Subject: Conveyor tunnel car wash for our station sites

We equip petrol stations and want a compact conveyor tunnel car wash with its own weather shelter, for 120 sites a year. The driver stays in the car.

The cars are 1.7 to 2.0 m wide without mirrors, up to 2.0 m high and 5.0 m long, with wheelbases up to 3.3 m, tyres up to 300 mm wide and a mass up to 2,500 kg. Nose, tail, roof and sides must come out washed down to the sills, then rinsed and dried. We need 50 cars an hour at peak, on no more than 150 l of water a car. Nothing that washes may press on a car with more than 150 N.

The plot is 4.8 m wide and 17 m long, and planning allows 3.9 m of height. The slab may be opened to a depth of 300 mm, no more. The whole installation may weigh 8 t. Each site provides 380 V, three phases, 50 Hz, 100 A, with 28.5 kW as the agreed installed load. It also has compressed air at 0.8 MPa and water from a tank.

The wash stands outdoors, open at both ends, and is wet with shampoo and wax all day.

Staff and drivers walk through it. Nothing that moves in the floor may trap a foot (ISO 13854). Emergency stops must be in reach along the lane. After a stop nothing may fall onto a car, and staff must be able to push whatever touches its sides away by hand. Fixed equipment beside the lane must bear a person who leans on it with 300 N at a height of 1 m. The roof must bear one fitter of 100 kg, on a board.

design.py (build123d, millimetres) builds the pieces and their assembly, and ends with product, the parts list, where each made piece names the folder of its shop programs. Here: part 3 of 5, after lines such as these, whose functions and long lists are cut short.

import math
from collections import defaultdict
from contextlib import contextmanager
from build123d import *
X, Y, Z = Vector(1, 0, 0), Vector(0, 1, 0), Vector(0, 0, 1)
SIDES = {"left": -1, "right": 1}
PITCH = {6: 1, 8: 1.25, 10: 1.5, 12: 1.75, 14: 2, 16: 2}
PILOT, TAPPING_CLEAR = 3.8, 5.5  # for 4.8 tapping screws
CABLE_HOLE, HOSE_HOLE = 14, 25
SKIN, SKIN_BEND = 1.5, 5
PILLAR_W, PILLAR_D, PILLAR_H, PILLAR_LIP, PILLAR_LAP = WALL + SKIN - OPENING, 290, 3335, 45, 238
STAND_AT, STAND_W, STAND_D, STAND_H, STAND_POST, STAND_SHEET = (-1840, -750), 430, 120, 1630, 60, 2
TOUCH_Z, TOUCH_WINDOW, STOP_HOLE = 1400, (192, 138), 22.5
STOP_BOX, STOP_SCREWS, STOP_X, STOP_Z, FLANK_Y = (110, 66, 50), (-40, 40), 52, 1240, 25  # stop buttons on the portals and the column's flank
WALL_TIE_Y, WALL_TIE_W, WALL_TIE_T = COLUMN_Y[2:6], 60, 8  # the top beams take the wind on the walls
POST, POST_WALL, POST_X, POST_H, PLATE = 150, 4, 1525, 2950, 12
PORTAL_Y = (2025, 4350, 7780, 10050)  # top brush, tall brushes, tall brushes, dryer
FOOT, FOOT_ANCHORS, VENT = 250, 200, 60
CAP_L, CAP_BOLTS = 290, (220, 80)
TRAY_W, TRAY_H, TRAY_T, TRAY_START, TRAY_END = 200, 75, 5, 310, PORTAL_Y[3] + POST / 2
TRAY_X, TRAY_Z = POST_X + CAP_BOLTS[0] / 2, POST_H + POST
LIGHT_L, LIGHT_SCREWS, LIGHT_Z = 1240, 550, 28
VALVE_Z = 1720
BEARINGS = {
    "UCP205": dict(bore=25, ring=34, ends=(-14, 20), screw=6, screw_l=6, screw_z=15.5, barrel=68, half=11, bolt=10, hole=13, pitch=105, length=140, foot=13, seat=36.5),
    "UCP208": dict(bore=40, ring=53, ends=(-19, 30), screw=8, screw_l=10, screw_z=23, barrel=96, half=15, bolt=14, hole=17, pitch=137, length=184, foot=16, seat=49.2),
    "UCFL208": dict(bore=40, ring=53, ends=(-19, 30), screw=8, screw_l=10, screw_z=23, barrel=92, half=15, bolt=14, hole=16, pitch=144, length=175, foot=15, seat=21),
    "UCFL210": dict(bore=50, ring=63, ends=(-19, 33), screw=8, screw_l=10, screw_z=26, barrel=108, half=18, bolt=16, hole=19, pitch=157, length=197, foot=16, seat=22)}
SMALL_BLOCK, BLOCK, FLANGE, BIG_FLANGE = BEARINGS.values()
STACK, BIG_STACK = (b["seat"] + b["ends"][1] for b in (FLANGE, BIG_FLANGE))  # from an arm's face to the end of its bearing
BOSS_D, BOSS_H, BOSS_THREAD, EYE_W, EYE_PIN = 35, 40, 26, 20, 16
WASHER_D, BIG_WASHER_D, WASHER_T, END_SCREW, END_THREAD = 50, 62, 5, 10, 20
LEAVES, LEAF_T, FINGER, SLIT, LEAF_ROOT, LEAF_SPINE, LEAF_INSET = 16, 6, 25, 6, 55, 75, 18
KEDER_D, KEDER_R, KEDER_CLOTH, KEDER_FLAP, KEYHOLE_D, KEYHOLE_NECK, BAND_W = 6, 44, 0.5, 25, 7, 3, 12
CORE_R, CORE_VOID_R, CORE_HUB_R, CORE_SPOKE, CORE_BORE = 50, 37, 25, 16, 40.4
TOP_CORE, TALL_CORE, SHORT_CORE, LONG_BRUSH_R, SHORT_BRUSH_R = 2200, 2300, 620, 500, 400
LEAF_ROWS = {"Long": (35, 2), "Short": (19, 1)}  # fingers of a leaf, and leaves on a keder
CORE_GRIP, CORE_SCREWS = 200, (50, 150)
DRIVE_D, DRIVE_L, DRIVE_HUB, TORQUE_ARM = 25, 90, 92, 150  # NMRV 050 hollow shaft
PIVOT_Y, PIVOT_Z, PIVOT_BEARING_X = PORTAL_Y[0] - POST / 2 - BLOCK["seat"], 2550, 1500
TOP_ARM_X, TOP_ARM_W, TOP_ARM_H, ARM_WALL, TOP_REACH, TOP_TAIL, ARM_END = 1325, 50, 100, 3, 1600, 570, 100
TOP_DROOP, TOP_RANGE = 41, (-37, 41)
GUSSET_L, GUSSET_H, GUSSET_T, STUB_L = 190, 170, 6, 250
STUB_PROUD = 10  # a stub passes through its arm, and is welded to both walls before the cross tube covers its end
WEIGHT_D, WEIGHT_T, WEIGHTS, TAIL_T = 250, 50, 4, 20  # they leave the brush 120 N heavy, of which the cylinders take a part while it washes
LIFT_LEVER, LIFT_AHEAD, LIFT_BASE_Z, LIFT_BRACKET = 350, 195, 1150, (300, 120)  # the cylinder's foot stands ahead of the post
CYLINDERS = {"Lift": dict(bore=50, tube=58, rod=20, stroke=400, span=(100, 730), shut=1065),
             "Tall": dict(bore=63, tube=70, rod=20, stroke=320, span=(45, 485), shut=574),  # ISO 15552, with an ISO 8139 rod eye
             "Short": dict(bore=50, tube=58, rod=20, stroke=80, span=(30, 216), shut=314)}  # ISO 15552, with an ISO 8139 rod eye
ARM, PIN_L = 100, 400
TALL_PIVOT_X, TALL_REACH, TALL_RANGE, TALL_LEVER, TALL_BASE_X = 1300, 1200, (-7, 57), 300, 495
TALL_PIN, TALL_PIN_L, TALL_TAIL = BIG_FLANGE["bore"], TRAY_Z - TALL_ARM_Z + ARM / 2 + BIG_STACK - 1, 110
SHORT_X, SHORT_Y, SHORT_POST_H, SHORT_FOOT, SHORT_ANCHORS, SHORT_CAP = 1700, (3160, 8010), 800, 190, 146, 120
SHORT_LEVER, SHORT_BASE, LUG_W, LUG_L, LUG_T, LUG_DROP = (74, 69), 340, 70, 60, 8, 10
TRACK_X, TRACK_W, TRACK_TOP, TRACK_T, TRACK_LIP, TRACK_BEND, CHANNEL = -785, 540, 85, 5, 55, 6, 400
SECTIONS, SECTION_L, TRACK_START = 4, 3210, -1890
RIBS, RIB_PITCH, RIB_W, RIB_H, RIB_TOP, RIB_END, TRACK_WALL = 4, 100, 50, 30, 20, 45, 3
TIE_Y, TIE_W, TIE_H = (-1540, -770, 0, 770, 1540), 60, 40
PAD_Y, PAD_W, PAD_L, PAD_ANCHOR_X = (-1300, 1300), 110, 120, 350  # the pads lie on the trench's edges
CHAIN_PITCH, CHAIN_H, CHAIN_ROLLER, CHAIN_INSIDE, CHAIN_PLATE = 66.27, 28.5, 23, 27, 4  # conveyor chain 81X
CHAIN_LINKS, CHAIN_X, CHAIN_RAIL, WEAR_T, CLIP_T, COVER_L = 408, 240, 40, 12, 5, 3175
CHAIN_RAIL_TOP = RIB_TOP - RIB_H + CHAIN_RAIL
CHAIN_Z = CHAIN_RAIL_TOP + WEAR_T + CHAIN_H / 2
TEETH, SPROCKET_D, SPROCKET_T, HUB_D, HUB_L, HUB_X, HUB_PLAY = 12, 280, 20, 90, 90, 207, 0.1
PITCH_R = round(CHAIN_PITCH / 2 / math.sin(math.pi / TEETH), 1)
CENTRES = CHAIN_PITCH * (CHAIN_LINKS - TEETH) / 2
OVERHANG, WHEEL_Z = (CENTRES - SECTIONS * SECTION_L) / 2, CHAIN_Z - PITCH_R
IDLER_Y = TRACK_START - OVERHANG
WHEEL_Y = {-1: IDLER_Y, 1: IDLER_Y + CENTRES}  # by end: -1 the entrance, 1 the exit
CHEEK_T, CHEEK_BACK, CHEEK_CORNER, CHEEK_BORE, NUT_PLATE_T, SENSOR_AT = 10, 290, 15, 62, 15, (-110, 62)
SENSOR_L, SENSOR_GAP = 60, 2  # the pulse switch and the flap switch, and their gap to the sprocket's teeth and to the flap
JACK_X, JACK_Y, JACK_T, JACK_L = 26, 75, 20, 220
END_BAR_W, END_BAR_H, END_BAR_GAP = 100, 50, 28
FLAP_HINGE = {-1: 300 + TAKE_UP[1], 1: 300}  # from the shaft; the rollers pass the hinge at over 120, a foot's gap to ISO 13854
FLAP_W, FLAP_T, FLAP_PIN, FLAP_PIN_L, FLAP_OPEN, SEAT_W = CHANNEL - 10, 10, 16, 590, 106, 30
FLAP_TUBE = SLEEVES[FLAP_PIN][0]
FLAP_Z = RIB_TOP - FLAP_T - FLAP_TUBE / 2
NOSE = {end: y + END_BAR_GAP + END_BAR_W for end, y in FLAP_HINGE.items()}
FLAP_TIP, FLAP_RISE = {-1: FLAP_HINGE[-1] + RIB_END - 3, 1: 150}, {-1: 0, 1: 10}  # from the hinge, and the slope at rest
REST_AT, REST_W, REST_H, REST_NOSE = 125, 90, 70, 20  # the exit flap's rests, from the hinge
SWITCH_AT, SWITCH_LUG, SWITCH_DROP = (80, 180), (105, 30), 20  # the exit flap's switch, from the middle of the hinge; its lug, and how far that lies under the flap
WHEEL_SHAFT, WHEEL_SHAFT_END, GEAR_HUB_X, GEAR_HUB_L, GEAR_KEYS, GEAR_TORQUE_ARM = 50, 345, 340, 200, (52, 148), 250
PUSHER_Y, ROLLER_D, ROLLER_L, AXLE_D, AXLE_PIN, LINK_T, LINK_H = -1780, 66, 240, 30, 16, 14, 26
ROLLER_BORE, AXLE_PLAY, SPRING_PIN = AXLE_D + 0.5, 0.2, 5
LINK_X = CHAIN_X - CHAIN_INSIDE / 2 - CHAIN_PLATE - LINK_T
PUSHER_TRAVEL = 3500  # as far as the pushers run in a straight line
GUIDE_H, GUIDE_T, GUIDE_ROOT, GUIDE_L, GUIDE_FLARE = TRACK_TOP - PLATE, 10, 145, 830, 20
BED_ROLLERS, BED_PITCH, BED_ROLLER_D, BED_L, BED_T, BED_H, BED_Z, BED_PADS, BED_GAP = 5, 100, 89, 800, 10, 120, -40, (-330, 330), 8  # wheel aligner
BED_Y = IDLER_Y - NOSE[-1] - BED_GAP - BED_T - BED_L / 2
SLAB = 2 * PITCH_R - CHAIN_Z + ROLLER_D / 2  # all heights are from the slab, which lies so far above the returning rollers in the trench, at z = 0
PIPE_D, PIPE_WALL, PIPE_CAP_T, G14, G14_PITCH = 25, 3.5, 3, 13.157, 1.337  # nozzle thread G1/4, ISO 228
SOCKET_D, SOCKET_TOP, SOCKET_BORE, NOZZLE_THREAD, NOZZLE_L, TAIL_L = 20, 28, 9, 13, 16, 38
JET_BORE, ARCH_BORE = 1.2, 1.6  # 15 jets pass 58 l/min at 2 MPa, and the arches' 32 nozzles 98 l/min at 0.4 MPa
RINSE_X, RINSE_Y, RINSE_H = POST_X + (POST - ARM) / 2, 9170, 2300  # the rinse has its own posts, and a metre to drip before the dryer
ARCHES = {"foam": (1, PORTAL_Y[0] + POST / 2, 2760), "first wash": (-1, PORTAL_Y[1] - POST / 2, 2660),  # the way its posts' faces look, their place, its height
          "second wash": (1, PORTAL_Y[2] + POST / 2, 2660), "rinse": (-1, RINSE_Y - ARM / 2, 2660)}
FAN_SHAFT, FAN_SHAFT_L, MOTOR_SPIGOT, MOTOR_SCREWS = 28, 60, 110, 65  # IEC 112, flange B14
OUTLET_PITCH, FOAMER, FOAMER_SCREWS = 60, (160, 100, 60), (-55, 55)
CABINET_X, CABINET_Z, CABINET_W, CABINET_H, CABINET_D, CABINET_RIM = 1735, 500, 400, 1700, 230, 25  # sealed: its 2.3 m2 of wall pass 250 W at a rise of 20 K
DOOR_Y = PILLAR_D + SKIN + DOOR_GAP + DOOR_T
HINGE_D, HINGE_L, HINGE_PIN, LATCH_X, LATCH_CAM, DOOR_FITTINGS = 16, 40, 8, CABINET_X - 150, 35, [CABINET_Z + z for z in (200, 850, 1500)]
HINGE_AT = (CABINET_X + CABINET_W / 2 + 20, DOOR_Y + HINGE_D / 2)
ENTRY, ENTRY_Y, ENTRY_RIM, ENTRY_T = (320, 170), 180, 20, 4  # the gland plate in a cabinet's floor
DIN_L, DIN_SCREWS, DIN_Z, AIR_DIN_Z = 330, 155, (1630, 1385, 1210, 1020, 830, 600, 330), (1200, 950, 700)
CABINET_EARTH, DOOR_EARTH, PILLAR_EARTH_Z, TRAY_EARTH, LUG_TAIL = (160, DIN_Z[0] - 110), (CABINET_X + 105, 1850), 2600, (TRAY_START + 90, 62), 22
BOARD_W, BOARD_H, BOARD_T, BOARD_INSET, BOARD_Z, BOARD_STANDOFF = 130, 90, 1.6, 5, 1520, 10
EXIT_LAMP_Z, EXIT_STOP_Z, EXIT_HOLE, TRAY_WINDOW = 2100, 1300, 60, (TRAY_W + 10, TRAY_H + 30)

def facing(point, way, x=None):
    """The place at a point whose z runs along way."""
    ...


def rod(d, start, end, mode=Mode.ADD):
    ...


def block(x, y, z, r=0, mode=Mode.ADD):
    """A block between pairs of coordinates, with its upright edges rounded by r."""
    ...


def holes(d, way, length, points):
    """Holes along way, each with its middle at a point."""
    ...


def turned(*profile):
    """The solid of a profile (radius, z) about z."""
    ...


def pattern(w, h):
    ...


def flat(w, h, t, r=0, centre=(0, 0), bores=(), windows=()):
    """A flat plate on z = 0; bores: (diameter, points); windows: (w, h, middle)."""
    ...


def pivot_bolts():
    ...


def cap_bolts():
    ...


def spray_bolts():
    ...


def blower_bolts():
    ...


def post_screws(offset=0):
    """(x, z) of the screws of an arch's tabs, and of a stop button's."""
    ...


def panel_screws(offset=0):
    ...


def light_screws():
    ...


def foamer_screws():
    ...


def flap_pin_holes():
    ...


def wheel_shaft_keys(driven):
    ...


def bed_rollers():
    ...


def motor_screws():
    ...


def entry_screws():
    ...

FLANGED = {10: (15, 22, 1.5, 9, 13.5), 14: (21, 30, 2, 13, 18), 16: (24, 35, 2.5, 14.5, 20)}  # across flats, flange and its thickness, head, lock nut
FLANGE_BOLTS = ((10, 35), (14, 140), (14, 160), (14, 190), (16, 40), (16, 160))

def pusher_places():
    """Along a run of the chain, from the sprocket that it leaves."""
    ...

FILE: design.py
def make_hinge_foot(s):
    """The lower half of a door's hinge, with the pin and the stop; s: the side."""
    r, sheet = HINGE_D / 2, PILLAR_D + SKIN - HINGE_AT[1]
    with BuildPart() as piece:
        add(turned((0, -HINGE_L), (r, -HINGE_L), (r, 0), (HINGE_PIN / 2, 0), (HINGE_PIN / 2, HINGE_L / 2 - 1), (HINGE_PIN / 2 - 1, HINGE_L / 2), (0, HINGE_L / 2)))
        block((-5, 5), (sheet, r + 8), (-HINGE_L, -1))
        block((-2 * s, 5 * s)[::s], (r + 1, r + 8), (-1, HINGE_L / 2))
    return piece.part


def make_hinge_leaf(s):
    r = HINGE_D / 2
    with BuildPart() as piece:
        block((-42 * s, 0)[::s], (-r, -2), (0, HINGE_L))
        rod(HINGE_D - 1, (0, 0, 0), (0, 0, HINGE_L))
        holes(HINGE_PIN + 0.2, Z, HINGE_L + 4, [(0, 0, 0)])
    return piece.part


def make_latch_body():
    with BuildPart() as piece:
        add(turned((5.05, -18), (11, -18), (11, 0), (14, 0), (13, 4), (5.05, 4)))
    return piece.part


def make_latch_knob():
    with BuildPart() as piece:
        add(turned((0, -20), (8, -20), (8, -18.05), (5, -18.05), (5, 4.05), (10, 4.05), (10, 10), (0, 10)))
        block((-20, 20), (-4, 4), (10, 26), 3)
        block((-4, 4), (-4, 4), (-23.5, -20))
        holes(6, Z, 24, [(0, 0, -23.5)])
    return piece.part


def make_latch_cam():
    """It is cranked, and lies along x behind the frame's rim."""
    rim = PILLAR_D - DOOR_Y
    with BuildPart() as piece:
        with BuildSketch(Plane.XZ):
            Polygon((-9, -24), (22, -24), (22, rim - 4), (LATCH_CAM, rim - 4), (LATCH_CAM, rim), (18, rim), (18, -20), (-9, -20), align=None)
        extrude(amount=9, both=True)
        with BuildSketch(Plane.YZ):  # ramps that draw the door onto its gasket
            Polygon((2, rim), (9, rim - 2), (9, rim), align=None)
            mirror(about=Plane.YZ)
        extrude(amount=LATCH_CAM, mode=Mode.SUBTRACT)
        block((-4.05, 4.05), (-4.05, 4.05), (-25, -19), mode=Mode.SUBTRACT)
    return piece.part


def make_gland_plate(s):
    """Its membranes are pierced where cables and hoses pass."""
    return flat(*(a + 2 * ENTRY_RIM for a in ENTRY), ENTRY_T, 8, bores=[(TAPPING_CLEAR, entry_screws()), *GLANDS[s].items()])


def make_switch_handle():
    with BuildPart() as piece:
        add(turned((0, -14), (11, -14), (11, 0), (32, 0), (32, 12), (0, 12)))
        block((-8, 8), (-30, 30), (12, 36), 4)
    return piece.part


def make_touch_panel():
    w, h = TOUCH_WINDOW
    with BuildPart() as piece:
        block((-w / 2 - 5, w / 2 + 5), (-h / 2 - 5, h / 2 + 5), (0, 6), 5)
        block((-w / 2, w / 2), (-h / 2, h / 2), (-34, 0), 3)
        block((-w / 2 - 0.6, w / 2 + 0.6), (-15, 15), (-8, -STAND_SHEET))  # clips
    return piece.part


def make_din_rail():  # EN 60715, 35 x 7.5
    with BuildPart() as piece:
        with BuildSketch(Plane.YZ):
            Polygon((-13.5, 0), (13.5, 0), (13.5, 6.5), (17.5, 6.5), (17.5, 7.5), (12.5, 7.5), (12.5, 1), (-12.5, 1), (-12.5, 7.5), (-17.5, 7.5), (-17.5, 6.5), (-13.5, 6.5), align=None)
        extrude(amount=DIN_L / 2, both=True)
        holes(TAPPING_CLEAR, Z, 10, [(s * DIN_SCREWS, 0, 0) for s in (-1, 1)])
    return piece.part


def make_rail_device(w, h, d):
    with BuildPart() as piece:
        block((-w / 2, w / 2), (-h / 2, h / 2), (4, 0.7 * d))
        block((-w / 2, w / 2), (-h / 4, h / 4), (0.7 * d, d))
        block((-w, w), (-17.5, 17.5), (6.5, 7.5), mode=Mode.SUBTRACT)
        block((-w, w), (-16.9, 16.9), (0, 6.5), mode=Mode.SUBTRACT)
    return piece.part


def make_main_switch():
    """Its shaft reaches the handle's coupling, which comes off it with the door."""
    w, h, d = RAIL_DEVICES["Main switch"][1]
    with BuildPart() as piece:
        add(make_rail_device(w, h, d))
        rod(6, (0, 0, d), (0, 0, DOOR_Y - PILLAR_D + CABINET_D - SKIN - 14))
    return piece.part


# What each piece is

S235, S355, GALV, DC01, INOX, C45 = "mild steel S235", "structural steel S355", "galvanised steel DX51D", "steel DC01", "stainless steel 304", "steel C45"
RED, LIGHT, GREY, DARK, WHITE, BLACK, ZINC, STEEL = "#b8323e paint", "#a9adb3 paint", "#77797a paint", "#2c2f38 paint", "#dfe2e6 paint", "#17181a plastic", "zinc steel", "stainless steel"
MOTOR, HOUSING = "#4d5a66 paint", "#26333a paint"


def made(material, finish, *names):
    return {name: {"folder": name.lower().replace(" ", "_"), "material": material, "finish": finish} for name in names}


def bought(name, finish, grams=None, material="steel", **more):
    return {"bought": name, "finish": finish, "material": material, **({"grams": grams} if grams else {}), **more}


def thread(male, d, pitch, start, end):
    return {"male": male, "d": d, "pitch": pitch, "from": list(start), "to": list(end)}


def bearing_unit(kind, what, grams):
    b, name = BEARINGS[kind], f"{what} {kind}, triple-lip seals"
    return {f"{kind} housing": bought(name, HOUSING, grams * 0.75, "cast iron"),
            f"{kind} ring": bought(name, "steel", grams * 0.25, threads=[thread(False, b["screw"], PITCH[b["screw"]], (0, b["ring"] / 2, b["screw_z"]), (0, b["bore"] / 2, b["screw_z"]))])}


def cylinder_unit(kind, grams):
    c = CYLINDERS[kind]
    name = f"air cylinder {c['bore']} x {c['stroke']}, cushioned, with spherical eyes, throttles and reed switches"
    return {f"{kind} cylinder": bought(name, WHITE, grams * 0.6, "aluminium"), f"{kind} rod": bought(name, "chrome", grams * 0.4)}


RAIL_DEVICES = {  # name in the catalogue; width, height, depth; grams
    "Terminal strip": ("terminal strip, plug-in, 500 V 24 A, with earth terminals", (290, 70, 55), 1200),
    "Motor starter": ("motor starter 380 V: breaker, overload and 24 V contactor, 9 A", (45, 150, 110), 650),
    "PLC": ("PLC 24 V, 36 inputs, 40 outputs, with motor current inputs and an analogue output", (175, 100, 85), 600),
    "Safety relay": ("two-channel safety relay 24 V", (22.5, 100, 115), 220),
    "Power supply": ("power supply 380 V to 24 V 10 A, isolating", (70, 125, 120), 1100),
    "Inverter": ("inverter 380 V 2.2 kW with safe torque off", (80, 170, 150), 1700),
    "Circuit breaker": ("circuit breaker 380 V 10 A, three poles", (54, 85, 75), 350),
    "Dosing breaker": ("circuit breaker 220 V 2 A, one pole", (18, 85, 75), 120),
    "Dosing relay": ("coupling relay 220 V 6 A, coil 24 V", (6.2, 90, 80), 35),
    "Main switch": ("main switch with overcurrent and earth-leakage breaker, phase monitor and door shaft, 380 V 100 A", (105, 160, 90), 1900),
    "Main contactor": ("contactor 380 V 95 A, coil 24 V", (85, 127, 130), 1600),
    "Valve island": ("valve island, IP65, six 5/2 air valves 24 V 2 W, each with its relieving pressure regulator", (230, 110, 90), 1800),
    "Air regulator": ("filter-regulator 0.8 MPa with lockable venting shut-off, pressure switch and automatic drain", (160, 190, 90), 1400),
    "Dump valve": ("two-channel safety exhaust valve G1/2 with soft start, monitored, 24 V 4 W, IP65", (90, 150, 90), 1500),
    "Float valve": ("proportional pressure valve 0 to 0.6 MPa, relieving, 24 V 3 W, input 0 to 10 V, IP65", (60, 100, 70), 400)}
BRUSH_DRIVE, TOP_DRIVE = (f"worm gear motor NMRV 050, 15:1, 380 V {kw} kW, IP66, with torque arm 150" for kw in (0.37, 0.55))
CONVEYOR_DRIVE = "helical-bevel gear motor 132:1, 380 V 2.2 kW, IP66, with torque limiter and torque arm"
SPRAY_DRIVE, FAN_MOTOR = "worm gear motor NMRV 030, 30:1, 380 V 0.18 kW, IP66", "motor IEC 112 B14, 380 V 4 kW, two poles, IP66"
LAMP, MIRROR, CAMERA, FLOOD, BED_ROLLER = "LED signal lamp 24 V 8 W", "convex traffic mirror 600", "outdoor camera 24 V 5 W", "LED floodlight 220 V 50 W", "stainless conveyor roller 89 x 800 with sealed bearings"
CHAIN = f"conveyor roller chain 81X, {CHAIN_LINKS} links, with pusher links"
HINGE, LATCH = "weld-on lift-off hinge 80 with a stop at 90 degrees", "quarter-turn cam latch 22 with wing knob, IP65"
G14_MALE = [thread(True, G14, G14_PITCH, (0, 0, 0), (0, 0, -NOZZLE_THREAD))]

PIECES = {
    **made(GALV, RED, "Left pillar", "Right pillar", "Entrance back", "Exit back"),
    **made(S235, RED, "Pillar foot"),
    **made(DC01, LIGHT, "Fascia", "Fascia end", "Stand front", "Stand back", "Stand header", "Stand cap", "Band panel"),
    **made(S235, LIGHT, "Stand post", "Button post", "Stand foot", "Sill sleeve", "Wall tie", "Rafter", "Noggin", "Door stiffener"),
    **made(GALV, LIGHT, "Column", "First column", "Last column", "Sill", "Transom", "Eaves beam"),
    **made("aluminium 5052-H32", DARK, "Sign plate"),
    **made("aluminium 5052-H32", WHITE, "Notice plate", "Placard"),
    **made(GALV, "#4a4d55 paint", "Roof sheet", "Verge edging"),
    **made("aluminium 6063-T6", "#4a4d55 paint", "Eaves edging"),
    **made(GALV, "#c3c5c6 paint", "Ceiling sheet", "Verge board"),
    **made(S235, GREY, "Brush post", "Post", "Post foot", "Post cap", "Front beam", "Brush beam", "Dryer beam", "Front top beam", "Rear top beam",
           "Top arm", "Cross tube", "Gusset", "Tail plate", "Tall arm", "Short arm", "Short head", "Short post", "Short foot", "Short cap", "Arm lug", "Cylinder bracket", "Boss", "Mirror bar",
           "Beam sleeve", "Post sleeve", "Arm sleeve", "Pivot sleeve", "Boss pad", "Lift bracket", "Rinse post", "Rinse cap"),
    **made(S355, ZINC, "Pivot stub", "Pivot pin", "Tall pin"),
    **made(S235, "#7b5840 paint", "Counterweight"),
    **made(INOX, STEEL, "Spindle", "Idle stub", "End washer", "Pin washer", "Flap pin", "Spray pipe", "Pipe cap", "Spray lever", "Spray crank", "Crank guard", "Arch half", "Arch tab",
           "Water panel", "Canister tray"),
    **made("stainless steel 420", STEEL, "Pusher axle"),
    **made(INOX, "#b9bbb4 paint", "Spray housing", "Spray end", "Spray pad"),
    **made("aluminium 6063-T6", "aluminium", "Top core", "Tall core", "Short core"),
    **made("foam", "#2a2b36 plastic", "Long leaf", "Short leaf"),
    **made(S235, ZINC, "Track side", "Track rib", "End rib", "End bar", "Chain guard", "Chain rail", "Track tie", "Track pad", "Cheek", "Jack lug", "Entry guide", "Bed end", "Bed side", "Pump skid",
           "Idler cheek", "Entry guard", "Nut plate", "Entry flap", "Exit flap", "Flap rest", "Flap tube", "Flap lug", "Flap seat", "Switch lug"),
    **made(S355, ZINC, "Sprocket", "Sprocket hub", "Impeller disc", "Impeller blade", "Impeller shroud", "Impeller hub"),
    **made(C45, ZINC, "Drive shaft", "Idler shaft"),
    **made("acetal (POM)", "#c9cacd plastic", "Push roller", "Spray link"),
    **made(S235, DARK, "Blower back", "Blower front", "Blower scroll", "Inlet guard"),
    **made(DC01, "#3a3c40 paint", "Power cabinet", "Air cabinet", "Cabinet end", "Cabinet roof"),
    **made(DC01, LIGHT, "Power door", "Air door"),
    **made("foam", "black rubber", "Door gasket"),
    **made("FR4", "green", "Valve board"),
    # Screws that go into a tapped hole on a drive, an arm or a portal are set with thread locker, which is not listed
    **{f"Bolt M{d}x{length}": {"bought": f"ISO4017 M{d}x{length}", "finish": STEEL}
       for d, lengths in ((10, (35,)), (12, (30, 40, 50, 170, 180)), (16, (220,))) for length in lengths},
    **{f"Lock nut M{d}": {"bought": f"ISO7040 M{d}", "finish": STEEL} for d in (6, 10, 12)},
    **{f"Flange bolt M{d}x{length}": bought(f"hexagon flange bolt M{d} x {length}, A2", STEEL, threads=[thread(True, d, PITCH[d], (0, 0, min(0, 50 - length)), (0, 0, -length))])
       for d, length in FLANGE_BOLTS},
    **{f"Flange nut M{d}": bought(f"hexagon flange lock nut M{d}, A2", STEEL, threads=[thread(False, d, PITCH[d], (0, 0, 0), (0, 0, sizes[-1]))]) for d, sizes in FLANGED.items()},
    "Nut M12": {"bought": "ISO4035 M12x1", "finish": STEEL},
    "Nut M16": {"bought": "ISO4032 M16", "finish": STEEL},
    "End screw": bought("hexagon screw M10 x 20, A2, with a locking patch to DIN 267-28", STEEL, 22, threads=[thread(True, END_SCREW, PITCH[END_SCREW], (0, 0, 0), (0, 0, -20))]),
    **{f"Set screw M{d}x{length}": {"bought": f"ISO4026 M{d}x{length}", "finish": STEEL} for d, length in ((6, 6), (6, 10), (8, 10), (8, 20))},
    "Core screw": {"bought": "ISO4762 M8x40", "finish": STEEL},
    "Screw M6": {"bought": "ISO7380 M6x12", "finish": STEEL},
    "Screw M6x20": {"bought": "ISO7380 M6x20", "finish": STEEL},
    "Screw M8": {"bought": "ISO7380 M8x16", "finish": STEEL},
    "Screw M3": {"bought": "ISO7045 M3x6", "finish": STEEL},
    "Tapping screw": {"bought": "TAPPING 4.8x13", "finish": STEEL},
    "Earth stud": {"bought": "STUD M6x16", "finish": STEEL},
    "Earth lug": bought("ring terminal M6 for 6 mm2", "steel", 3, "copper"),
    "Rivet nut": bought("rivet nut M6 with flush head, 304", STEEL, 4, INOX, threads=[thread(False, 6, 1, (0, 0, 0), (0, 0, -12))]),
    "Spring pin": bought(f"spring pin ISO 8752 {SPRING_PIN} x {LINK_H}, 304", STEEL, 3, INOX),
    "Standoff": bought("hexagon spacer M3 x 10", "brass", 2, "brass", threads=[thread(False, 3, 0.5, (0, 0, 0), (0, 0, BOARD_STANDOFF))]),
    "Roof screw": bought("roofing bolt M6 x 60 with sealing washer", STEEL, 18, threads=[thread(True, 6, 1, (0, 0, -35), (0, 0, -60))]),
    "Anchor M12": bought("concrete screw anchor M12 x 100", ZINC, 105),
    "Sill anchor": bought("concrete screw anchor M12 x 200", ZINC, 195),
    "Anchor M16": bought("concrete screw anchor M16 x 130", ZINC, 240),
    "Eye pin": bought("shoulder screw ISO 7379 16 x 20, M12", STEEL, 80, threads=[thread(True, 12, 1.75, (0, 0, -EYE_W), (0, 0, -EYE_W - 18))]),
    "Link pin": bought("shoulder screw ISO 7379 10 x 10, M8", STEEL, 20, threads=[thread(True, 8, 1.25, (0, 0, -10), (0, 0, -21))]),
    "Spindle key": bought("key DIN 6885 8 x 7 x 70", "steel"),
    "Fan key": bought("key DIN 6885 8 x 7 x 50", "steel"),
    "Shaft key": bought("key DIN 6885 14 x 9 x 90", "steel"),
    **bearing_unit("UCP205", "pillow block bearing", 800), **bearing_unit("UCP208", "pillow block bearing", 2000),
    **bearing_unit("UCFL208", "flange bearing", 1600), **bearing_unit("UCFL210", "flange bearing", 2200),
    **cylinder_unit("Lift", 4200), **cylinder_unit("Tall", 3600), **cylinder_unit("Short", 2000),
    **{f"{side.title()} gearmotor": bought(BRUSH_DRIVE, MOTOR, 10000, "aluminium") for side in SIDES}, "Brush output": bought(BRUSH_DRIVE, "steel", 800),
    "Top gearmotor": bought(TOP_DRIVE, MOTOR, 13000, "aluminium"), "Top output": bought(TOP_DRIVE, "steel", 800),
    "Conveyor gearmotor": bought(CONVEYOR_DRIVE, MOTOR, 88000, "cast iron"),
    "Conveyor output": bought(CONVEYOR_DRIVE, "steel", 3000, threads=[thread(False, 8, 1.25, (-35, 0, GEAR_HUB_L - 14), (-25, 0, GEAR_HUB_L - 14))]),
    "Spray gearmotor": bought(SPRAY_DRIVE, MOTOR, 5500, "aluminium"),
    "Spray output": bought(SPRAY_DRIVE, "steel", 100),
    "Blower motor": bought(FAN_MOTOR, MOTOR, 28000, "aluminium", threads=[thread(False, 8, 1.25, p, p - Z * 15) for p in motor_screws()]),
    "Blower rotor": bought(FAN_MOTOR, "steel", 10000, threads=[thread(False, END_SCREW, PITCH[END_SCREW], (0, 0, FAN_SHAFT_L), (0, 0, FAN_SHAFT_L - 22))]),
    "Chain": bought(CHAIN, "blackened steel", 50000), "Chain strand": bought(CHAIN, "blackened steel", 23000),
    "Wear strip": bought("clip-on chain guide for a 40 rail, PE-UHMW", BLACK, material="HDPE"),
    "Return strip": bought("clip-on wear strip for a 5 edge, PE-UHMW", BLACK, material="HDPE"),
    "Rail cover": bought("clip-on guide rail cover for a 5 edge, PE-UHMW", "#b4b7ba plastic", material="HDPE"),
    **{f"{kind} keder": bought(f"keder {KEDER_D} with two flaps, PVC-coated polyester", BLACK, grams, "PVC") for kind, grams in (("Long", 150), ("Short", 40))},
    "Core band": bought("worm-drive hose clip 90 to 110, 304", STEEL, 40, INOX),
    "Clamp collar": bought("slit clamp collar 30, 304", STEEL, 180, INOX),
    "Bed roller": bought(BED_ROLLER, STEEL, 5500),
    "Bed axle": bought(BED_ROLLER, STEEL, 2000, threads=[thread(False, 12, 1.75, (0, 0, z), (0, 0, abs(z - 25))) for z in (0, BED_L)]),
    "Weld socket": bought("weld-on socket G1/4 with a saddle for pipe 25, 304", STEEL, 28, INOX, threads=[thread(False, G14, G14_PITCH, (0, 0, SOCKET_TOP), (0, 0, SOCKET_TOP - NOZZLE_THREAD - 1))]),
    "Jet": bought(f"flat-fan nozzle G1/4, bore {JET_BORE}, 304", STEEL, 25, INOX, threads=G14_MALE),
    "Nozzle": bought(f"flat-fan nozzle G1/4, bore {ARCH_BORE}, 304", STEEL, 25, INOX, threads=G14_MALE),
    "Hose tail": bought("hose tail G1/4 x 13, 304", STEEL, 25, INOX, threads=G14_MALE),
    "Arch tee": bought("press-fit tee 25 with hose tail, 304", STEEL, 200, INOX),
    "Wash pump": bought("multistage pump 380 V 1.5 kW, 0.45 MPa, 100 l/min", "#2f5f9a paint", 38000),
    "Pressure pump": bought("multistage pump 380 V 4 kW, 2 MPa, 60 l/min", "#2f5f9a paint", 56000),
    "Pane": bought("toughened glass 6", "clear", material="glass"),
    "Glazing tape": bought("structural glazing tape 20 x 3", "black rubber", material="foam"),
    "Setting strip": bought("glazing strip 9 x 5", "black rubber", material="rubber EPDM"),

    "Lamp": bought(LAMP, BLACK, 500, "PC"), "Red lens": bought(LAMP, "#ff3b30 plastic", 80, "PC"), "Green lens": bought(LAMP, "#14241c plastic", 80, "PC"),
    "Mirror back": bought(MIRROR, "#d8474a plastic", 2500, "PP", threads=[thread(True, 12, 1.75, (0, 0, 0), (0, 0, -20))]), "Mirror": bought(MIRROR, "chrome", 900, "PC"),
    "Camera": bought(CAMERA, "#e8e8e8 plastic", 700, "aluminium"), "Camera front": bought(CAMERA, BLACK, 40, "PC"),
    "Lane camera": bought("number-plate camera 24 V 6 W", "#e8e8e8 plastic", 900, "aluminium"),
    "Floodlight": bought(FLOOD, "#2a2a2e paint", 1300, "aluminium"), "Floodlight glass": bought(FLOOD, "#d5d8d2 plastic", 250, "PC"),
    "Light bar": bought("LED batten 220 V 36 W, IP65", "#eeeeee plastic", 1400, "PC"),
    "Lift valve": bought("pilot check valve with throttle, G1/4, opened by its own pilot line", BLACK, 350, "aluminium"),
    "Photocell": bought("through-beam photocell 24 V, IP67", BLACK, 60, "PC"),
    "Pulse switch": bought("inductive proximity switch M12 x 1, non-flush, range 4 mm, 24 V, IP67", STEEL, 40, threads=[thread(True, 12, 1, (0, 0, 0), (0, 0, -SENSOR_L))]),
    "Flap switch": bought("inductive safety switch M12 x 1, non-flush, range 4 mm, two safe outputs, 24 V, IP67", STEEL, 40, threads=[thread(True, 12, 1, (0, 0, 0), (0, 0, -SENSOR_L))]),
    "Stop button": bought("emergency stop button 22, two channels, IP65", "#d01818 plastic", 90, "PA6", threads=[thread(True, 22, 1.5, (0, 0, 0), (0, 0, -14))]),
    "Stop box": bought("emergency stop button in a box, two channels, IP67", "#d01818 plastic", 250, "PC"),
    "Switch handle": bought("lockable door-coupling handle 22, IP65", "#d01818 plastic", 120, "PA6", threads=[thread(True, 22, 1.5, (0, 0, 0), (0, 0, -14))]),
    "Button nut": bought("ring nut M22 x 1.5", BLACK, 4, "PA6", threads=[thread(False, 22, 1.5, (0, 0, 0), (0, 0, 8))]),
    "Touch panel": bought("touch panel 7 inch, 24 V, with its clips", BLACK, 600, "PC"),
    "Grommet": bought(f"grommet for a {CABLE_HOLE} hole", "black rubber", material="rubber EPDM"),
    "Hose grommet": bought(f"grommet for a {HOSE_HOLE} hole", "black rubber", material="rubber EPDM"),
    "Exit grommet": bought(f"grommet for a {EXIT_HOLE} hole", "black rubber", material="rubber EPDM"),
    "Edge guard": bought("edge protection frame", "black rubber", material="rubber EPDM"),
    **{f"{kind} gland plate": bought("membrane cable entry plate with gasket and strain relief, IP66", BLACK, 400, "PA6") for kind in ("Power", "Air")},
    **{f"{side.title()} hinge {half}": bought(f"{what} half of a {side}-hand {HINGE}", LIGHT, 80) for side in SIDES for half, what in (("foot", "pin"), ("leaf", "socket"))},
    "Latch body": bought(LATCH, BLACK, 10, "PA6", threads=[thread(True, 22, 1.5, (0, 0, 0), (0, 0, -18))]),
    "Latch knob": bought(LATCH, BLACK, 40, threads=[thread(False, 6, 1, (0, 0, -23.5), (0, 0, -11.5))]),
    "Latch cam": bought("cranked latch cam 40 for a square of 8, with lead-in", ZINC, 35),
    "Header lock": bought("snap-in cylinder lock 16", "chrome", 30, "brass"),
    "Roof bearer": bought("rubber bearing block 85 x 50", "black rubber", material="rubber EPDM"),
    "Water valve": bought("water manifold 1 MPa, with three solenoid valves 24 V 8 W, two injectors with check valves, and frost drain, IP65", STEEL, 3400, INOX),
    "Jet manifold": bought("water manifold 2.5 MPa, with three outlets and frost drain", STEEL, 1800, INOX),
    "Dosing pump": bought("diaphragm dosing pump 220 V 50 W 7 bar, IP65", "#c8c9c4 plastic", 2400, "PP"),
    "Canister": bought("canister 20 l with suction lance and foot valve", "#e4e4dc plastic", 1300, "HDPE"),
    "Foam generator": bought("foam generator with check valves for air and water", BLACK, 900, "PP"),
    "DIN rail": bought("DIN rail 35 x 7.5", ZINC),
    **{name: bought(what, "#c8c9c4 plastic", grams, "PC V0") for name, (what, _, grams) in RAIL_DEVICES.items()},
}
PIECES["Cheek"]["threads"] = [thread(False, 12, 1, (*SENSOR_AT, CHEEK_T), (*SENSOR_AT, 0))]
PIECES["Switch lug"]["threads"] = [thread(False, 12, 1, (TRACK_W / 2 - SWITCH_AT[1], 0, CHEEK_T), (TRACK_W / 2 - SWITCH_AT[1], 0, 0))]


# Where the copies stand, in their order of assembly

PLACES, BODIES = defaultdict(list), {"frame": []}
ORDER, JOINS, JOINTS, STOPS, LOOPS, COUPLES, DRIVES, TOOLS, CABLES, MOUNTED = ([] for _ in range(10))
PORTS = defaultdict(list)  # for each consumer, the last points of its cable or hose
GLANDS = {s: defaultdict(list) for s in (-1, 1)}  # for each cabinet, the pierced membranes by diameter
FLIP = Rot(180, 0, 0)


def listed(v):
    return [round(a, 4) + 0.0 for a in v]


def lifted(point):
    return listed(point + Z * SLAB)


class Rig:
    """A frame of reference on one body. What is put through it becomes the next step of the assembly."""

    def __init__(self, place=Location(), body="frame", steps=ORDER):
        self.place, self.body, self.steps = place, body, steps

    def at(self, place):
        return Rig(self.place * place, self.body, self.steps)

    def on(self, body):
        return Rig(self.place, body, self.steps)

    def point(self, *p):
        return (self.place * Pos(*p)).position

    def way(self, v):
        return self.point(v) - self.place.position

    def copy(self, piece, place=Location()):
        PLACES[piece].append(self.place * place)
        BODIES.setdefault(self.body, []).append(name := f"{piece}-{len(PLACES[piece])}")
        return name

    def step(self, names, way=Z, travel=80, out=None, **how):
        """out: a further move, or a list of them, out of a housing."""
        if out:
            how = {"path": [listed(self.way(move)) for move in [way * travel] + (out if isinstance(out, list) else [out])]}
        self.steps.append({"put": names, **(how or {"from": listed(self.way(way)), "travel": travel})})
        return names

    def put(self, piece, *places, way=Z, travel=80, out=None, **joins):
        """joins: kind = the copies that each new copy is joined to."""
        names = self.step([self.copy(piece, p) for p in places or [Location()]], way, travel, out)
        JOINS.extend([name, other, kind] for kind, others in joins.items() for other in others for name in names)
        return names

    def drive(self, piece, way, points, travel=30, out=None):
        """Screws, nuts and fittings that come from way."""
        return self.put(piece, *[facing(p, way) for p in points], way=way, travel=travel, out=out)

    def bolt(self, d, length, way, points, grip, out=None):
        self.drive(f"Bolt M{d}x{length}", way, points, length + 5)
        self.drive(f"Lock nut M{d}", -way, [Vector(p) - way * grip for p in points], length - grip + (60 if out else 3), out)

    def flange_bolt(self, d, length, way, points, grip):
        """For the wide holes of a bearing's housing."""
        self.drive(f"Flange bolt M{d}x{length}", way, points, length + 5)
        self.drive(f"Flange nut M{d}", -way, [Vector(p) - way * grip for p in points], length - grip + 3)

    def anchor(self, piece, points, feet, out=None):
        anchors = self.drive(piece, Z, points, 210 if piece == "Sill anchor" else 135, out)
        MOUNTED.extend(feet + anchors)

    @contextmanager
    def aside(self, name, way=Z, travel=300, out=None):
        steps = []
        yield Rig(self.place, self.body, steps)
        ORDER.append({"group": name, "steps": steps})
        self.step(["@" + name], way, travel, out)

    def joint(self, name, moves, axis=Z, at=(0, 0, 0), kind="hinge", **more):
        JOINTS.append({"name": name, "type": kind, "on": self.body, "moves": moves, "at": lifted(self.point(at)), "axis": listed(self.way(axis)), **more})
        return self.on(moves)

    def bearing(self, kind, place, ring_body, way, travel=80):
        """Puts a mounted bearing, and gives its kind, its place and the body of its ring."""
        self.step([self.copy(f"{kind} housing", place), self.on(ring_body).copy(f"{kind} ring", place)], way, travel)
        return kind, self.place * place, ring_body

    def lock(self, *rings, travel=12):
        for kind, place, body in rings:
            b = BEARINGS[kind]
            Rig(place, body, self.steps).drive(f"Set screw M{b['screw']}x{b['screw_l']}", Y, [(0, b["bore"] / 2 + b["screw_l"], b["screw_z"])], travel)


def upright(point, side=1):
    """The place of a flat piece that is drawn in x and z; its thickness runs to -y, or for side -1, mirrored in x, to +y."""
    return facing(point, -Y * side, X * side)


def end_screw(rig, z, washer="End washer"):
    rig.put(washer, Pos(0, 0, z), travel=20)
    rig.drive("End screw", Z, [(0, 0, z + WASHER_T)])


def padded_boss(rig, tube, point, way, along):
    place = facing(point, way, along)
    rig.put("Boss", place, way=way, weld=rig.put("Boss pad", place, way=way, weld=tube))


def arm_sleeves(rig, tube, y, piece="Arm sleeve", b=FLANGE):
    rig.put(piece, *[Pos(0, y + s * b["pitch"] / 2, -ARM / 2) for s in (-1, 1)], travel=ARM + 10, weld=tube)


def rivet_nuts(rig, sheet, way, points):
    JOINS.extend([nut, sheet[0], "crimp"] for nut in rig.drive("Rivet nut", way, points, 15))


def earth_stud(rig, sheet, t, travel=20):
    """The rig stands on the sheet's far face and looks through it; the wire comes from +x."""
    rig.put("Earth stud", way=-Z, travel=20, press=sheet)
    rig.put("Earth lug", Pos(0, 0, t), travel=travel)
    rig.drive("Lock nut M6", Z, [(0, 0, t + 1)], travel)
    return rig.at(Pos(LUG_TAIL, 0, t + 3))


def sockets(rig, pipe, way, along, points):
    """Welds sockets on a pipe, at points of its axis, and gives their mouths."""
    rig.put("Weld socket", *[facing(p, way, along) for p in points], way=way, travel=30, weld=pipe)
    return [Vector(p) + way * SOCKET_TOP for p in points]


def bearing_pair(arm, y, ring_body, kind="UCFL208"):
    """Two flange bearings above and below an arm, bolted through its sleeves."""
    b = BEARINGS[kind]
    rings = [arm.bearing(kind, Pos(0, y, s * (ARM / 2 + b["seat"])) * Rot(0, 0, 90) * Rot(90 - 90 * s, 0, 0), ring_body, Z * s) for s in (1, -1)]
    arm.flange_bolt(b["bolt"], 160, Z, [(0, y + s * b["pitch"] / 2, ARM / 2 + b["foot"]) for s in (-1, 1)], ARM + 2 * b["foot"])
    return rings


def gearmotor(rig, name, kind, rated=29):
    """The rig stands at the spindle's shoulder, on the arm."""
    spin = rig.on(name)
    spin.put("Spindle key", Pos(0, 0, DRIVE_L / 2), way=X, travel=15)
    motor = rig.step([rig.copy(f"{kind} gearmotor"), spin.copy("Top output" if kind == "Top" else "Brush output")], travel=DRIVE_HUB + 20)
    rig.drive("Bolt M12x40", Z, [(0, -TORQUE_ARM, BOSS_H - STACK + 20)], 45)
    end_screw(spin, DRIVE_HUB)
    rig.joint(name, name)
    DRIVES.append({"joint": name, "by": motor, "rated": rated, "peak": 2 * rated, "speed": 560})


def leaves(rig, core, length, kind):
    """Each keder slides into its slot with its leaves, and a band at each end keeps them there. Being soft, they are drawn out and fed in without taking the brush down."""
    fingers, count = LEAF_ROWS[kind]
    core, pitch, foot = rig.put(core), fingers * (FINGER + SLIT), rig.at(Pos(0, 0, LEAF_INSET - length))
    for k in range(LEAVES):
        with foot.at(Rot(0, 0, 360 / LEAVES * (k + 0.5))).aside(f"{core[0]} row {k + 1}", -Z, length) as row:
            keder = row.put(f"{kind} keder")
            row.put(f"{kind} leaf", *[upright((0, LEAF_T / 2, j * pitch)) for j in range(count)], way=X, travel=30, sew=keder)
    for way, z in ((-Z, -BAND_W - 0.5), (Z, count * pitch - SLIT + 0.5)):
        foot.put("Core band", Pos(0, 0, z), way=way, travel=150, clamp=core)


def core_screws(rig, depths):
    rig.drive("Core screw", X, [(CORE_R, 0, -z) for z in depths], 45)


def screwed_box(face, piece, screws, depth):
    face.put(piece)
    face.drive("Screw M6", Z, [(x, 0, 4) for x in screws], depth + 10)
    PORTS[piece].append(face)


def air_cylinder(name, kind, base, tip, base_way, tip_way, side):
    """base, tip: rigs at the middles of the eyes; the ways are those from which their pins come, in the product's frame; side: from which the cylinder comes, or 0 if along its pins."""
    c, start, end = CYLINDERS[kind], base.place.position, tip.place.position
    along = (end - start).normalized()
    world = Rig(steps=base.steps)
    barrel = world.joint(name + " barrel", name + " barrel", base_way, start)
    out = (end - start).length - c["shut"]
    piston = barrel.joint(name + " rod", name + " rod", along, start + along * c["span"][1], "slide", range=[round(-out, 2), round(c["stroke"] - out, 2)])
    pair = world.step([barrel.copy(f"{kind} cylinder", facing(start, base_way, along)), piston.copy(f"{kind} rod", facing(end, base_way, along))], along.cross(base_way) * side if side else base_way, 180)
    world.drive("Eye pin", base_way, [start + base_way * EYE_W / 2], 40)
    world.on(tip.body).drive("Eye pin", tip_way, [end + tip_way * EYE_W / 2], 40)
    LOOPS.append({"between": [name + " rod", tip.body], "at": lifted(end), "axis": listed(base_way)})
    return pair, barrel.at(facing(start, base_way, along))


def wheel_unit(track, name, end):
    """A shaft with its sprockets and bearings, between the cheeks; gives the sprockets by side."""
    axis = track.at(facing((0, WHEEL_Y[end], WHEEL_Z), -X, Z))
    wheel, sprockets = axis.joint(name, name), {}
    for s in (-1, 1):
        axis.at(Rot(90 - 90 * s, 0, 0)).put("Nut plate", Pos(0, 0, TRACK_W / 2 - NUT_PLATE_T), way=-X, travel=300)
        with wheel.at(Rot(90 - 90 * s, 0, 0) * Pos(0, 0, HUB_X)).aside(f"{name} sprocket {s + 2}", Y * end * s, 20, -X * 400) as rig:
            hub = rig.put("Sprocket hub")
            sprockets[s] = rig.put("Sprocket", Pos(0, 0, CHAIN_X - HUB_X - SPROCKET_T / 2), weld=hub)[0]
    with wheel.aside(f"{name} shaft", Z, 1000) as rig:
        rig.put("Drive shaft" if end > 0 else "Idler shaft")
        rig.put("Shaft key", *[Pos(0, 0, z) for z in wheel_shaft_keys(False)], way=X, travel=20)
    for s in (-1, 1):
        half, face = axis.at(Rot(90 - 90 * s, 0, 0)), TRACK_W / 2 + CHEEK_T
        half.on(name).drive("Set screw M8x20", -X, [(-HUB_D / 2, 0, HUB_X - HUB_L / 4)], 25)
        ring = half.bearing("UCFL210", Pos(0, 0, face + BIG_FLANGE["seat"]) * Rot(0, 0, 90 - 90 * s * end), name, Z, 300)
        half.drive("Flange bolt M16x40", Z, [(k * BIG_FLANGE["pitch"] / 2, 0, face + BIG_FLANGE["foot"]) for k in (-1, 1)], 45)
        half.lock(ring)
    return sprockets


def flap_place(end):
    """On a flap's hinge, with x along the shut flap."""
    return facing((0, WHEEL_Y[end] + end * FLAP_HINGE[end], FLAP_Z), Z, -Y * end) * Rot(0, -FLAP_RISE[end], 0)


def track_end(jig, end, sides, ribs):
    """The weldment round a shaft; gives the pads under its guides, with their anchors' places."""
    rig, face, cheeks, pads = jig.at(Pos(0, WHEEL_Y[end], 0)), TRACK_W / 2 + CHEEK_T, [], {}
    rig.put("Flap seat", Pos(0, end * (SEAT_W / 2 - RIB_END), RIB_TOP - RIB_H), way=Y * end, weld=ribs)
    for s, side in zip((-1, 1), sides):
        cheeks += (plate := rig.put("Cheek" if end > 0 else "Idler cheek", facing((s * (TRACK_W / 2 + CHEEK_T * (s != end)), 0, WHEEL_Z), X * end, Y * end), way=X * s, weld=[side]))
        if end < 0:
            rig.put("Jack lug", facing((s * face, JACK_Y, WHEEL_Z), Y, X * s), way=X * s, weld=plate)
        elif s < 0:
            rig.put("Boss", facing((-face, -GEAR_TORQUE_ARM, WHEEL_Z), -X), way=-X, weld=plate)
    bar = rig.put("End bar", Pos(0, end * (NOSE[end] - END_BAR_W / 2), RIB_TOP - END_BAR_H / 2), way=Y * end, travel=120, weld=cheeks)
    rig.put("Flap lug", *[facing((s * (FLAP_W / 2 + 0.5 + CHEEK_T * (s != end)), end * FLAP_HINGE[end], FLAP_Z), X * end, Y * end) for s in (-1, 1)], way=-Y * end, weld=bar)
    for s, plate in zip((-1, 1), cheeks):
        if end < 0:
            root = Vector(s * CHANNEL / 2, END_BAR_W - NOSE[end], 0)
            guide = rig.put("Entry guide", facing(root + Z * (TRACK_TOP - GUIDE_H / 2), Z * s, -Y), weld=bar)
            tip = rig.at(facing(root - Y * GUIDE_ROOT, Z, X * s) * Rot(0, 0, s * GUIDE_FLARE) * Pos(-TRACK_W / 2, s * (PAD_L / 2 - GUIDE_L), 0))
            pads[tip.put("Track pad", way=-Z, weld=guide)[0]] = tip.point(PAD_ANCHOR_X, 0, PLATE)
            rig.put("Entry guard", facing((s * (TRACK_W + CHANNEL) / 4, 0, TRACK_TOP - LUG_T), Z, -Y), weld=[plate] + guide)
        else:
            jig.at(flap_place(end)).put("Flap rest", facing((REST_AT + s * FLAP_T / 2, s * TRACK_W / 2, FLAP_TUBE / 2), -X * s, -Y * s), way=-Y * s, weld=[plate])
            if s > 0:
                jig.at(flap_place(end)).put("Switch lug", facing((SWITCH_AT[0], TRACK_W / 2, FLAP_TUBE / 2 - SWITCH_DROP), -Z, -Y), way=-Y, weld=[plate])
            rig.put("Chain guard", facing((s * (TRACK_W - TRACK_LIP) / 2, 0, TRACK_TOP - LUG_T), Z, Y), weld=[plate])
    return pads


def flaps(track):
    for k, (name, end, seat) in enumerate((("Entry flap", -1, "Flap seat-1"), ("Exit flap", 1, "Flap rest-1")), 1):
        hinge, body, swing = track.at(flap_place(end)), name.lower(), FLAP_OPEN - FLAP_RISE[end]
        with hinge.joint(body, body, -Y, range=[0, swing], holds_by="hand").aside(body, travel=200) as rig:
            plate = rig.put(name, Pos(0, 0, FLAP_TUBE / 2))
            rig.put("Flap tube", facing((0, -FLAP_W / 2, 0), Y), way=-Z, weld=plate)
        axis = hinge.at(facing((0, 0, 0), Y * end, Z))
        pin = axis.put("Flap pin", travel=FLAP_PIN_L + 10)
        axis.put("Spring pin", *[facing((-LINK_H / 2, 0, z), X) for z in flap_pin_holes()], way=X, travel=LINK_H + 5, press=pin)
        STOPS.extend({"joint": body, "at": angle, "between": plate + [other]} for angle, other in ((0, seat), (swing, f"End bar-{k}")))


def conveyor():
    track, sprockets = Rig(Pos(TRACK_X, 0, 0)), {}
    tie_z = RIB_TOP - RIB_H - TIE_H / 2
    for k in range(SECTIONS):
        middle = Pos(0, TRACK_START + (k + 0.5) * SECTION_L, 0)
        end = (k == SECTIONS - 1) - (k == 0)
        with track.aside(f"track section {k + 1}", travel=400) as jig:
            rig, pads, sides, rails = jig.at(middle), {}, [], []
            halves = [rig.at(Rot(0, 0, 90 - 90 * s)) for s in (-1, 1)]
            ties = rig.put("Track tie", *[Pos(0, y, tie_z) for y in TIE_Y])
            ribs = rig.put("End rib" if end else "Track rib", *[Pos((j - (RIBS - 1) / 2) * RIB_PITCH, 0, RIB_TOP - RIB_H / 2) * Rot(0, 0, 180 * (end < 0)) for j in range(RIBS)], weld=ties)
            for half in halves:
                rails += half.put("Chain rail", Pos(CHAIN_X, 0, CHAIN_RAIL_TOP - CHAIN_RAIL / 2), weld=ties)
                sides += half.put("Track side", way=X, travel=100, weld=ties)
                pads |= zip(half.put("Track pad", *[Pos(0, y, 0) for y in PAD_Y], way=X, weld=sides[-1:]), [half.point(PAD_ANCHOR_X, y, PLATE) for y in PAD_Y])
            if end:
                pads |= track_end(jig, end, sides, ribs)
            for half, rail, side in zip(halves, rails, sides):
                half.put("Wear strip", travel=20, out=-X * CHAIN_X, clamp=[rail])
                half.put("Return strip", way=-X, clamp=[side])
            if end:
                shaft = "conveyor" if end > 0 else "idler"
                sprockets[shaft] = wheel_unit(jig, shaft, end)
                if end > 0:
                    under, foot = jig.at(flap_place(end)), FLAP_TUBE / 2 - SENSOR_GAP - SENSOR_L
                    under.drive("Flap switch", -Z, [(*SWITCH_AT, foot)], 70)
                    under.drive("Nut M12", -Z, [(*SWITCH_AT, FLAP_TUBE / 2 - SWITCH_DROP - CHEEK_T)], 40)
                    PORTS["flap"] = under.at(Pos(*SWITCH_AT, foot))
        Rig().anchor("Anchor M12", pads.values(), list(pads))
        for s, side in zip((-1, 1), sides):
            track.at(Pos(0, TRACK_START + (k + 0.5) * COVER_L, 0) * Rot(0, 0, 90 - 90 * s)).put("Rail cover", way=-X, clamp=[side])
    jacks = [Vector(s * (TRACK_W / 2 + CHEEK_T + JACK_X), IDLER_Y, WHEEL_Z) for s in (-1, 1)]
    track.put("Nut M16", *[facing(p + Y * (JACK_Y + JACK_T), Y) for p in jacks], way=Y)
    track.drive(f"Bolt M16x{JACK_L}", Y, [p + Y * (BIG_FLANGE["barrel"] / 2 + JACK_L) for p in jacks], 65)
    motor = track.at(facing((-GEAR_HUB_X, WHEEL_Y[1], WHEEL_Z), -X, Z))
    motor.on("conveyor").put("Shaft key", *[Pos(0, 0, z) for z in GEAR_KEYS], way=X, travel=20)
    pair = motor.step([motor.copy("Conveyor gearmotor"), motor.on("conveyor").copy("Conveyor output")], travel=GEAR_HUB_L + 30)
    motor.drive("Bolt M12x50", Z, [(0, -GEAR_TORQUE_ARM, 8)], 55)
    motor.on("conveyor").drive("Set screw M8x10", -X, [(-35, 0, GEAR_HUB_L - 14)], 12)
    DRIVES.append({"joint": "conveyor", "by": pair, "rated": 1800, "peak": 2200, "speed": 64})  # the torque limiter slips at the peak
    sensor = Vector(CHAIN_X + SPROCKET_T / 2 + SENSOR_GAP + SENSOR_L, WHEEL_Y[1] + SENSOR_AT[0], WHEEL_Z + SENSOR_AT[1])
    track.drive("Pulse switch", X, [sensor], 70)
    track.drive("Nut M12", X, [(TRACK_W / 2 + CHEEK_T, sensor.Y, sensor.Z)], 40)
    PORTS["conveyor"], PORTS["pulse"] = motor, track.point(sensor)
    strands, pins = [], []
    for run, way, z, wheel in (("upper run", 1, CHAIN_Z, "idler"), ("return run", -1, WHEEL_Z - PITCH_R, "conveyor")):
        strand = track.joint(run, run, Y * way, (0, WHEEL_Y[-way], z), "slide", range=[0, PUSHER_TRAVEL])
        pair = [strand.copy("Chain strand", facing((s * CHAIN_X, WHEEL_Y[-way], z), X * s, -Z * s * way)) for s in (-1, 1)]
        COUPLES.append({"follows": run, "drive": wheel, "ratio": CHAIN_PITCH * TEETH / 360, "between": [pair[0], sprockets[wheel][1]]})
        strands += pair
        for k, y in list(enumerate(pusher_places()))[::way]:
            with strand.at(facing((0, WHEEL_Y[-way] + way * y, z), -X, Y)).aside(f"{run} pusher {k + 1}", X, (CENTRES - y if way > 0 else y) + 900) as rig:
                axle = rig.put("Pusher axle")
                pins += [(strand, facing((s * (LINK_X + LINK_T / 2), WHEEL_Y[-way] + way * y - LINK_H / 2, z), Y), axle + [link]) for s, link in zip((-1, 1), pair)]
                roller = f"{run} roller {k + 1}"
                rig.joint(roller, roller).put("Push roller", travel=400)
                for half in (rig, rig.at(FLIP)):
                    half.put("Clamp collar", Pos(0, 0, ROLLER_L / 2 + 0.5), travel=120, clamp=axle)
    chains = [track.copy("Chain", facing((s * CHAIN_X, IDLER_Y, WHEEL_Z), X * s, -Z * s)) for s in (-1, 1)]
    track.step(chains + strands, in_place="threaded")
    for strand, place, held in pins:
        strand.put("Spring pin", place, way=Y, travel=LINK_H + 5, press=held)
    COUPLES.extend({"follows": "idler", "drive": "conveyor", "between": [sprockets["idler"][-s], sprockets["conveyor"][-s]], "belt": chain} for s, chain in zip((-1, 1), chains))
    flaps(track)


def aligner():
    for side, s in SIDES.items():
        spot, pads = Rig(Pos(s * -TRACK_X, BED_Y, 0)), []
        with spot.aside(f"{side} aligner", travel=300) as rig:
            sides = rig.put("Bed side", *[facing((k * TRACK_W / 2, 0, 0), X * k, Y * k) for k in (-1, 1)])
            for k, plate in zip((-1, 1), sides):
                pads += rig.put("Track pad", *[Pos(0, y, 0) * Rot(0, 0, 90 - 90 * k) for y in BED_PADS], weld=[plate])
                rig.put("Bed end", upright((0, -k * BED_L / 2, 0), k), way=-Y * k, weld=sides)
            for k, x in enumerate(bed_rollers()):
                place, name = facing((x, -BED_L / 2, BED_Z), Y), f"{side} aligner roller {k + 1}"
                rig.step([rig.copy("Bed axle", place), rig.joint(name, name, Y, (x, 0, BED_Z)).copy("Bed roller", place)], travel=120)
            for k in (-1, 1):
                rig.drive("Bolt M12x30", Y * k, [(x, k * (BED_L / 2 + BED_T), BED_Z) for x in bed_rollers()], 35)
        spot.anchor("Anchor M12", [(k * PAD_ANCHOR_X, y, PLATE) for k in (-1, 1) for y in BED_PADS], pads)


def sleeves(rig, tube, way, points, piece="Beam sleeve"):
    if points:
        rig.put(piece, *[facing(Vector(p) - way * POST / 2, way) for p in points], way=way, travel=POST + 10, weld=tube)


def post_nuts(rig, tube, face, width, screws):
    rivet_nuts(rig, tube, Y * face, [(x, face * width / 2, z) for x, z in screws])


def portals():
    for k, (y, beam) in enumerate(zip(PORTAL_Y, ("Front beam", "Brush beam", "Brush beam", "Dryer beam"))):
        for side, s in SIDES.items():
            spot = Rig(Pos(s * POST_X, y, 0) * Rot(0, 0, 90 - 90 * s))
            with spot.aside(f"{side} post {k + 1}") as rig:
                tube = rig.put("Post" if k else "Brush post")
                foot = rig.put("Post foot", way=-Z, weld=tube)
                rig.put("Post cap", Pos(0, 0, POST_H - PLATE), weld=tube)
                if not k:
                    place = facing((-POST / 2, -s * LIFT_AHEAD, LIFT_BASE_Z), -X, Y * s)
                    rig.put("Boss", place, way=-X, weld=rig.put("Lift bracket", place, way=-X, weld=tube))
                    sleeves(rig, tube, Y, pivot_bolts(), "Post sleeve")
                    rivet_nuts(rig, tube, -Y * s, [(0, -s * POST / 2, VALVE_Z)])
                if beam != "Dryer beam":
                    for face, screws in zip((list(ARCHES.values())[k][0], 1), post_screws()):
                        post_nuts(rig, tube, s * face, POST, screws)
                elif s > 0:
                    post_nuts(rig, tube, -1, POST, panel_screws())
            spot.anchor("Anchor M16", [(*p, PLATE) for p in pattern(FOOT_ANCHORS, FOOT_ANCHORS)], foot)
            if beam != "Dryer beam":
                screwed_box(Rig(facing((s * (POST_X + STOP_X), y + POST / 2, STOP_Z), Y, Z)), "Stop box", STOP_SCREWS, STOP_BOX[2])
        with Rig(Pos(0, y, POST_H + POST / 2)).aside(f"cross beam {k + 1}", travel=400) as rig:
            tube = rig.put(beam)
            sleeves(rig, tube, Z, cap_bolts())
            sleeves(rig, tube, Y, {"Front beam": spray_bolts(), "Dryer beam": blower_bolts()}.get(beam))
            if beam == "Brush beam":
                rig.put("Tall pin", *[Pos(s * TALL_PIVOT_X, 0, POST / 2 - TALL_PIN_L) * FLIP for s in (-1, 1)], way=-Z, travel=200, weld=tube)
                for s in (-1, 1):
                    padded_boss(rig, tube, (s * TALL_BASE_X, 0, -POST / 2), -Z, Y)
            if beam != "Dryer beam":
                rivet_nuts(rig, tube, -Y, light_screws())
            if not k:
                rivet_nuts(rig, tube, Y, foamer_screws())
        Rig().drive("Bolt M12x170", Z, [(s * (POST_X - CAP_BOLTS[0] / 2), y + j * CAP_BOLTS[1] / 2, TRAY_Z) for s in (-1, 1) for j in (-1, 1)], 185)
        if beam != "Dryer beam":
            screwed_box(Rig(upright((0, y - POST / 2, POST_H + LIGHT_Z))), "Light bar", (-LIGHT_SCREWS, LIGHT_SCREWS), 50)
    screwed_box(Rig(upright((0, PORTAL_Y[0] + POST / 2, POST_H + POST / 2), -1)), "Foam generator", FOAMER_SCREWS, FOAMER[2])
    for side, s in SIDES.items():
        spot = Rig(Pos(s * RINSE_X, RINSE_Y, 0) * Rot(0, 0, 90 - 90 * s))
        with spot.aside(f"{side} rinse post") as rig:
            tube = rig.put("Rinse post")
            foot = rig.put("Short foot", way=-Z, weld=tube)
            rig.put("Rinse cap", Pos(0, 0, RINSE_H), weld=tube)
            post_nuts(rig, tube, -s, ARM, post_screws(RINSE_X - POST_X)[0])
            if s > 0:
                post_nuts(rig, tube, 1, ARM, panel_screws(RINSE_X - POST_X))
        spot.anchor("Anchor M12", [(*p, PLATE) for p in pattern(SHORT_ANCHORS, SHORT_ANCHORS)], foot)


def top_beams():
    for side, s in SIDES.items():
        line = Rig(Pos(s * TRAY_X, 0, TRAY_Z) * Rot(0, 0, 90))
        with line.aside(f"{side} front top beam", travel=400) as rig:
            beam = rig.put("Front top beam")
            PORTS["earth", s].append(earth_stud(rig.at(facing((TRAY_EARTH[0], TRAY_W / 2, TRAY_EARTH[1]), -Y, X * s)), beam, TRAY_T))
        line.put("Rear top beam", travel=400)
        line.drive("Bolt M12x170", Z, [(y + j * CAP_BOLTS[1] / 2, 0, TRAY_T) for y in PORTAL_Y for j in (-1, 1)], 185)
        line.bolt(12, 30, Z, [(y, 0, TRAY_T) for y in WALL_TIE_Y], TRAY_T + WALL_TIE_T, Y * s * 160)


def top_brush():
    pivot = Rig(Pos(0, PIVOT_Y, PIVOT_Z))
    frame = pivot.joint("top lift", "swing frame", X, range=list(TOP_RANGE)).at(Rot(-TOP_DROOP, 0, 0))
    rise = TOP_ARM_H / 2 + BLOCK["seat"]
    back = math.sqrt(TORQUE_ARM ** 2 - rise ** 2)
    inner, outer = TOP_ARM_X - TOP_ARM_W / 2, TOP_ARM_X + TOP_ARM_W / 2
    with pivot.aside("swing frame", -Y, 2600) as jig:
        rig = jig.on(frame.body).at(Rot(-TOP_DROOP, 0, 0))
        tube = rig.put("Cross tube")
        for s in (-1, 1):
            with rig.aside(f"top arm {s + 2}", X * s, 80) as bench:
                arm = bench.put("Top arm", Pos(s * TOP_ARM_X, 0, 0))
                bench.put("Pivot stub", facing((s * (inner - STUB_PROUD), 0, 0), X * s), way=X * s, weld=arm)
            JOINS.append([*arm, *tube, "weld"])
            rig.put("Arm sleeve", *[Pos(s * TOP_ARM_X, TOP_REACH + k * BLOCK["pitch"] / 2, -TOP_ARM_H / 2) for k in (-1, 1)], travel=TOP_ARM_H + 10, weld=arm)
            for k in (-1, 1):
                rig.put("Gusset", facing((s * inner, k * ARM / 2, -s * k * GUSSET_T / 2), Z * s * k, Y * k), way=Y * k, travel=200, weld=tube + arm)
            rig.put("Tail plate", upright((s * TOP_ARM_X, -TOP_TAIL, 0)), way=-Y, weld=arm)
            padded_boss(rig, arm, (s * outer, LIFT_LEVER, 0), X * s, Y)
            if s < 0:
                rig.put("Boss", facing((-outer, TOP_REACH - back, 0), -X), way=-X, weld=arm)
        rings = [jig.bearing("UCP208", facing((s * PIVOT_BEARING_X, 0, 0), X * s, Z * s), frame.body, X * s) for s in (-1, 1)]
    pivot.flange_bolt(BLOCK["bolt"], 190, -Y, [(s * PIVOT_BEARING_X, BLOCK["seat"] - BLOCK["foot"], k * BLOCK["pitch"] / 2) for s in (-1, 1) for k in (-1, 1)], BLOCK["foot"] + POST)
    pivot.lock(*rings)
    for s in (-1, 1):
        for k in range(WEIGHTS):
            frame.put("Counterweight", upright((s * TOP_ARM_X, -TOP_TAIL - TAIL_T - k * WEIGHT_T, 0)), way=-Y)
        frame.drive("Bolt M16x220", -Y, [(s * TOP_ARM_X, -TOP_TAIL - TAIL_T - WEIGHTS * WEIGHT_T, 0)], 225)
    shoulder = facing((-outer - STACK, TOP_REACH, rise), -X, Vector(0, -rise, back))
    with frame.aside("top brush", travel=700) as jig:
        spin = jig.on("top brush").at(shoulder)
        core = spin.at(Pos(0, 0, TOP_CORE / 2 - outer - STACK))
        leaves(core, "Top core", TOP_CORE, "Long")
        spin.put("Spindle", travel=CORE_GRIP + 20)
        core.put("Idle stub", Pos(0, 0, CORE_GRIP - TOP_CORE) * FLIP, way=-Z, travel=CORE_GRIP + 20)
        core_screws(core, [*CORE_SCREWS, *(TOP_CORE - z for z in CORE_SCREWS)])
        rings = [jig.bearing("UCP208", facing((s * TOP_ARM_X, TOP_REACH, rise), X * s, Y * s), "top brush", X * s, 220) for s in (-1, 1)]
    frame.flange_bolt(BLOCK["bolt"], 140, Z, [(s * TOP_ARM_X, TOP_REACH + k * BLOCK["pitch"] / 2, TOP_ARM_H / 2 + BLOCK["foot"]) for s in (-1, 1) for k in (-1, 1)], BLOCK["foot"] + TOP_ARM_H)
    frame.lock(*rings)
    gearmotor(frame.at(shoulder), "top brush", "Top", 44)
    TOOLS.append({"on": "Top core-1", "at": lifted(frame.point(0, TOP_REACH, rise)), "payload_kg": 10})
    PORTS["top motor"] = frame, frame.at(shoulder)
    eye_x = outer + BOSS_H + EYE_W / 2
    for side, s in SIDES.items():
        pair, barrel = air_cylinder(f"{side} lift", "Lift", Rig(Pos(s * eye_x, PORTAL_Y[0] - LIFT_AHEAD, LIFT_BASE_Z)), frame.at(Pos(s * eye_x, LIFT_LEVER, 0)), -X * s, X * s, s)
        valve = Rig(upright((s * POST_X, PORTAL_Y[0] - POST / 2, VALVE_Z)))
        valve.put("Lift valve")
        valve.drive("Screw M6", Z, [(0, 0, 4)], 50)
        PORTS["lift air"].append((s, barrel, valve))
    # Both cylinders drive it: at 0.6 MPa they give 790 N m with the arms level, and 280 at the bottom, where the weight asks 150; one is listed
    DRIVES.append({"joint": "top lift", "by": pair, "rated": 600, "peak": 780, "speed": 12})
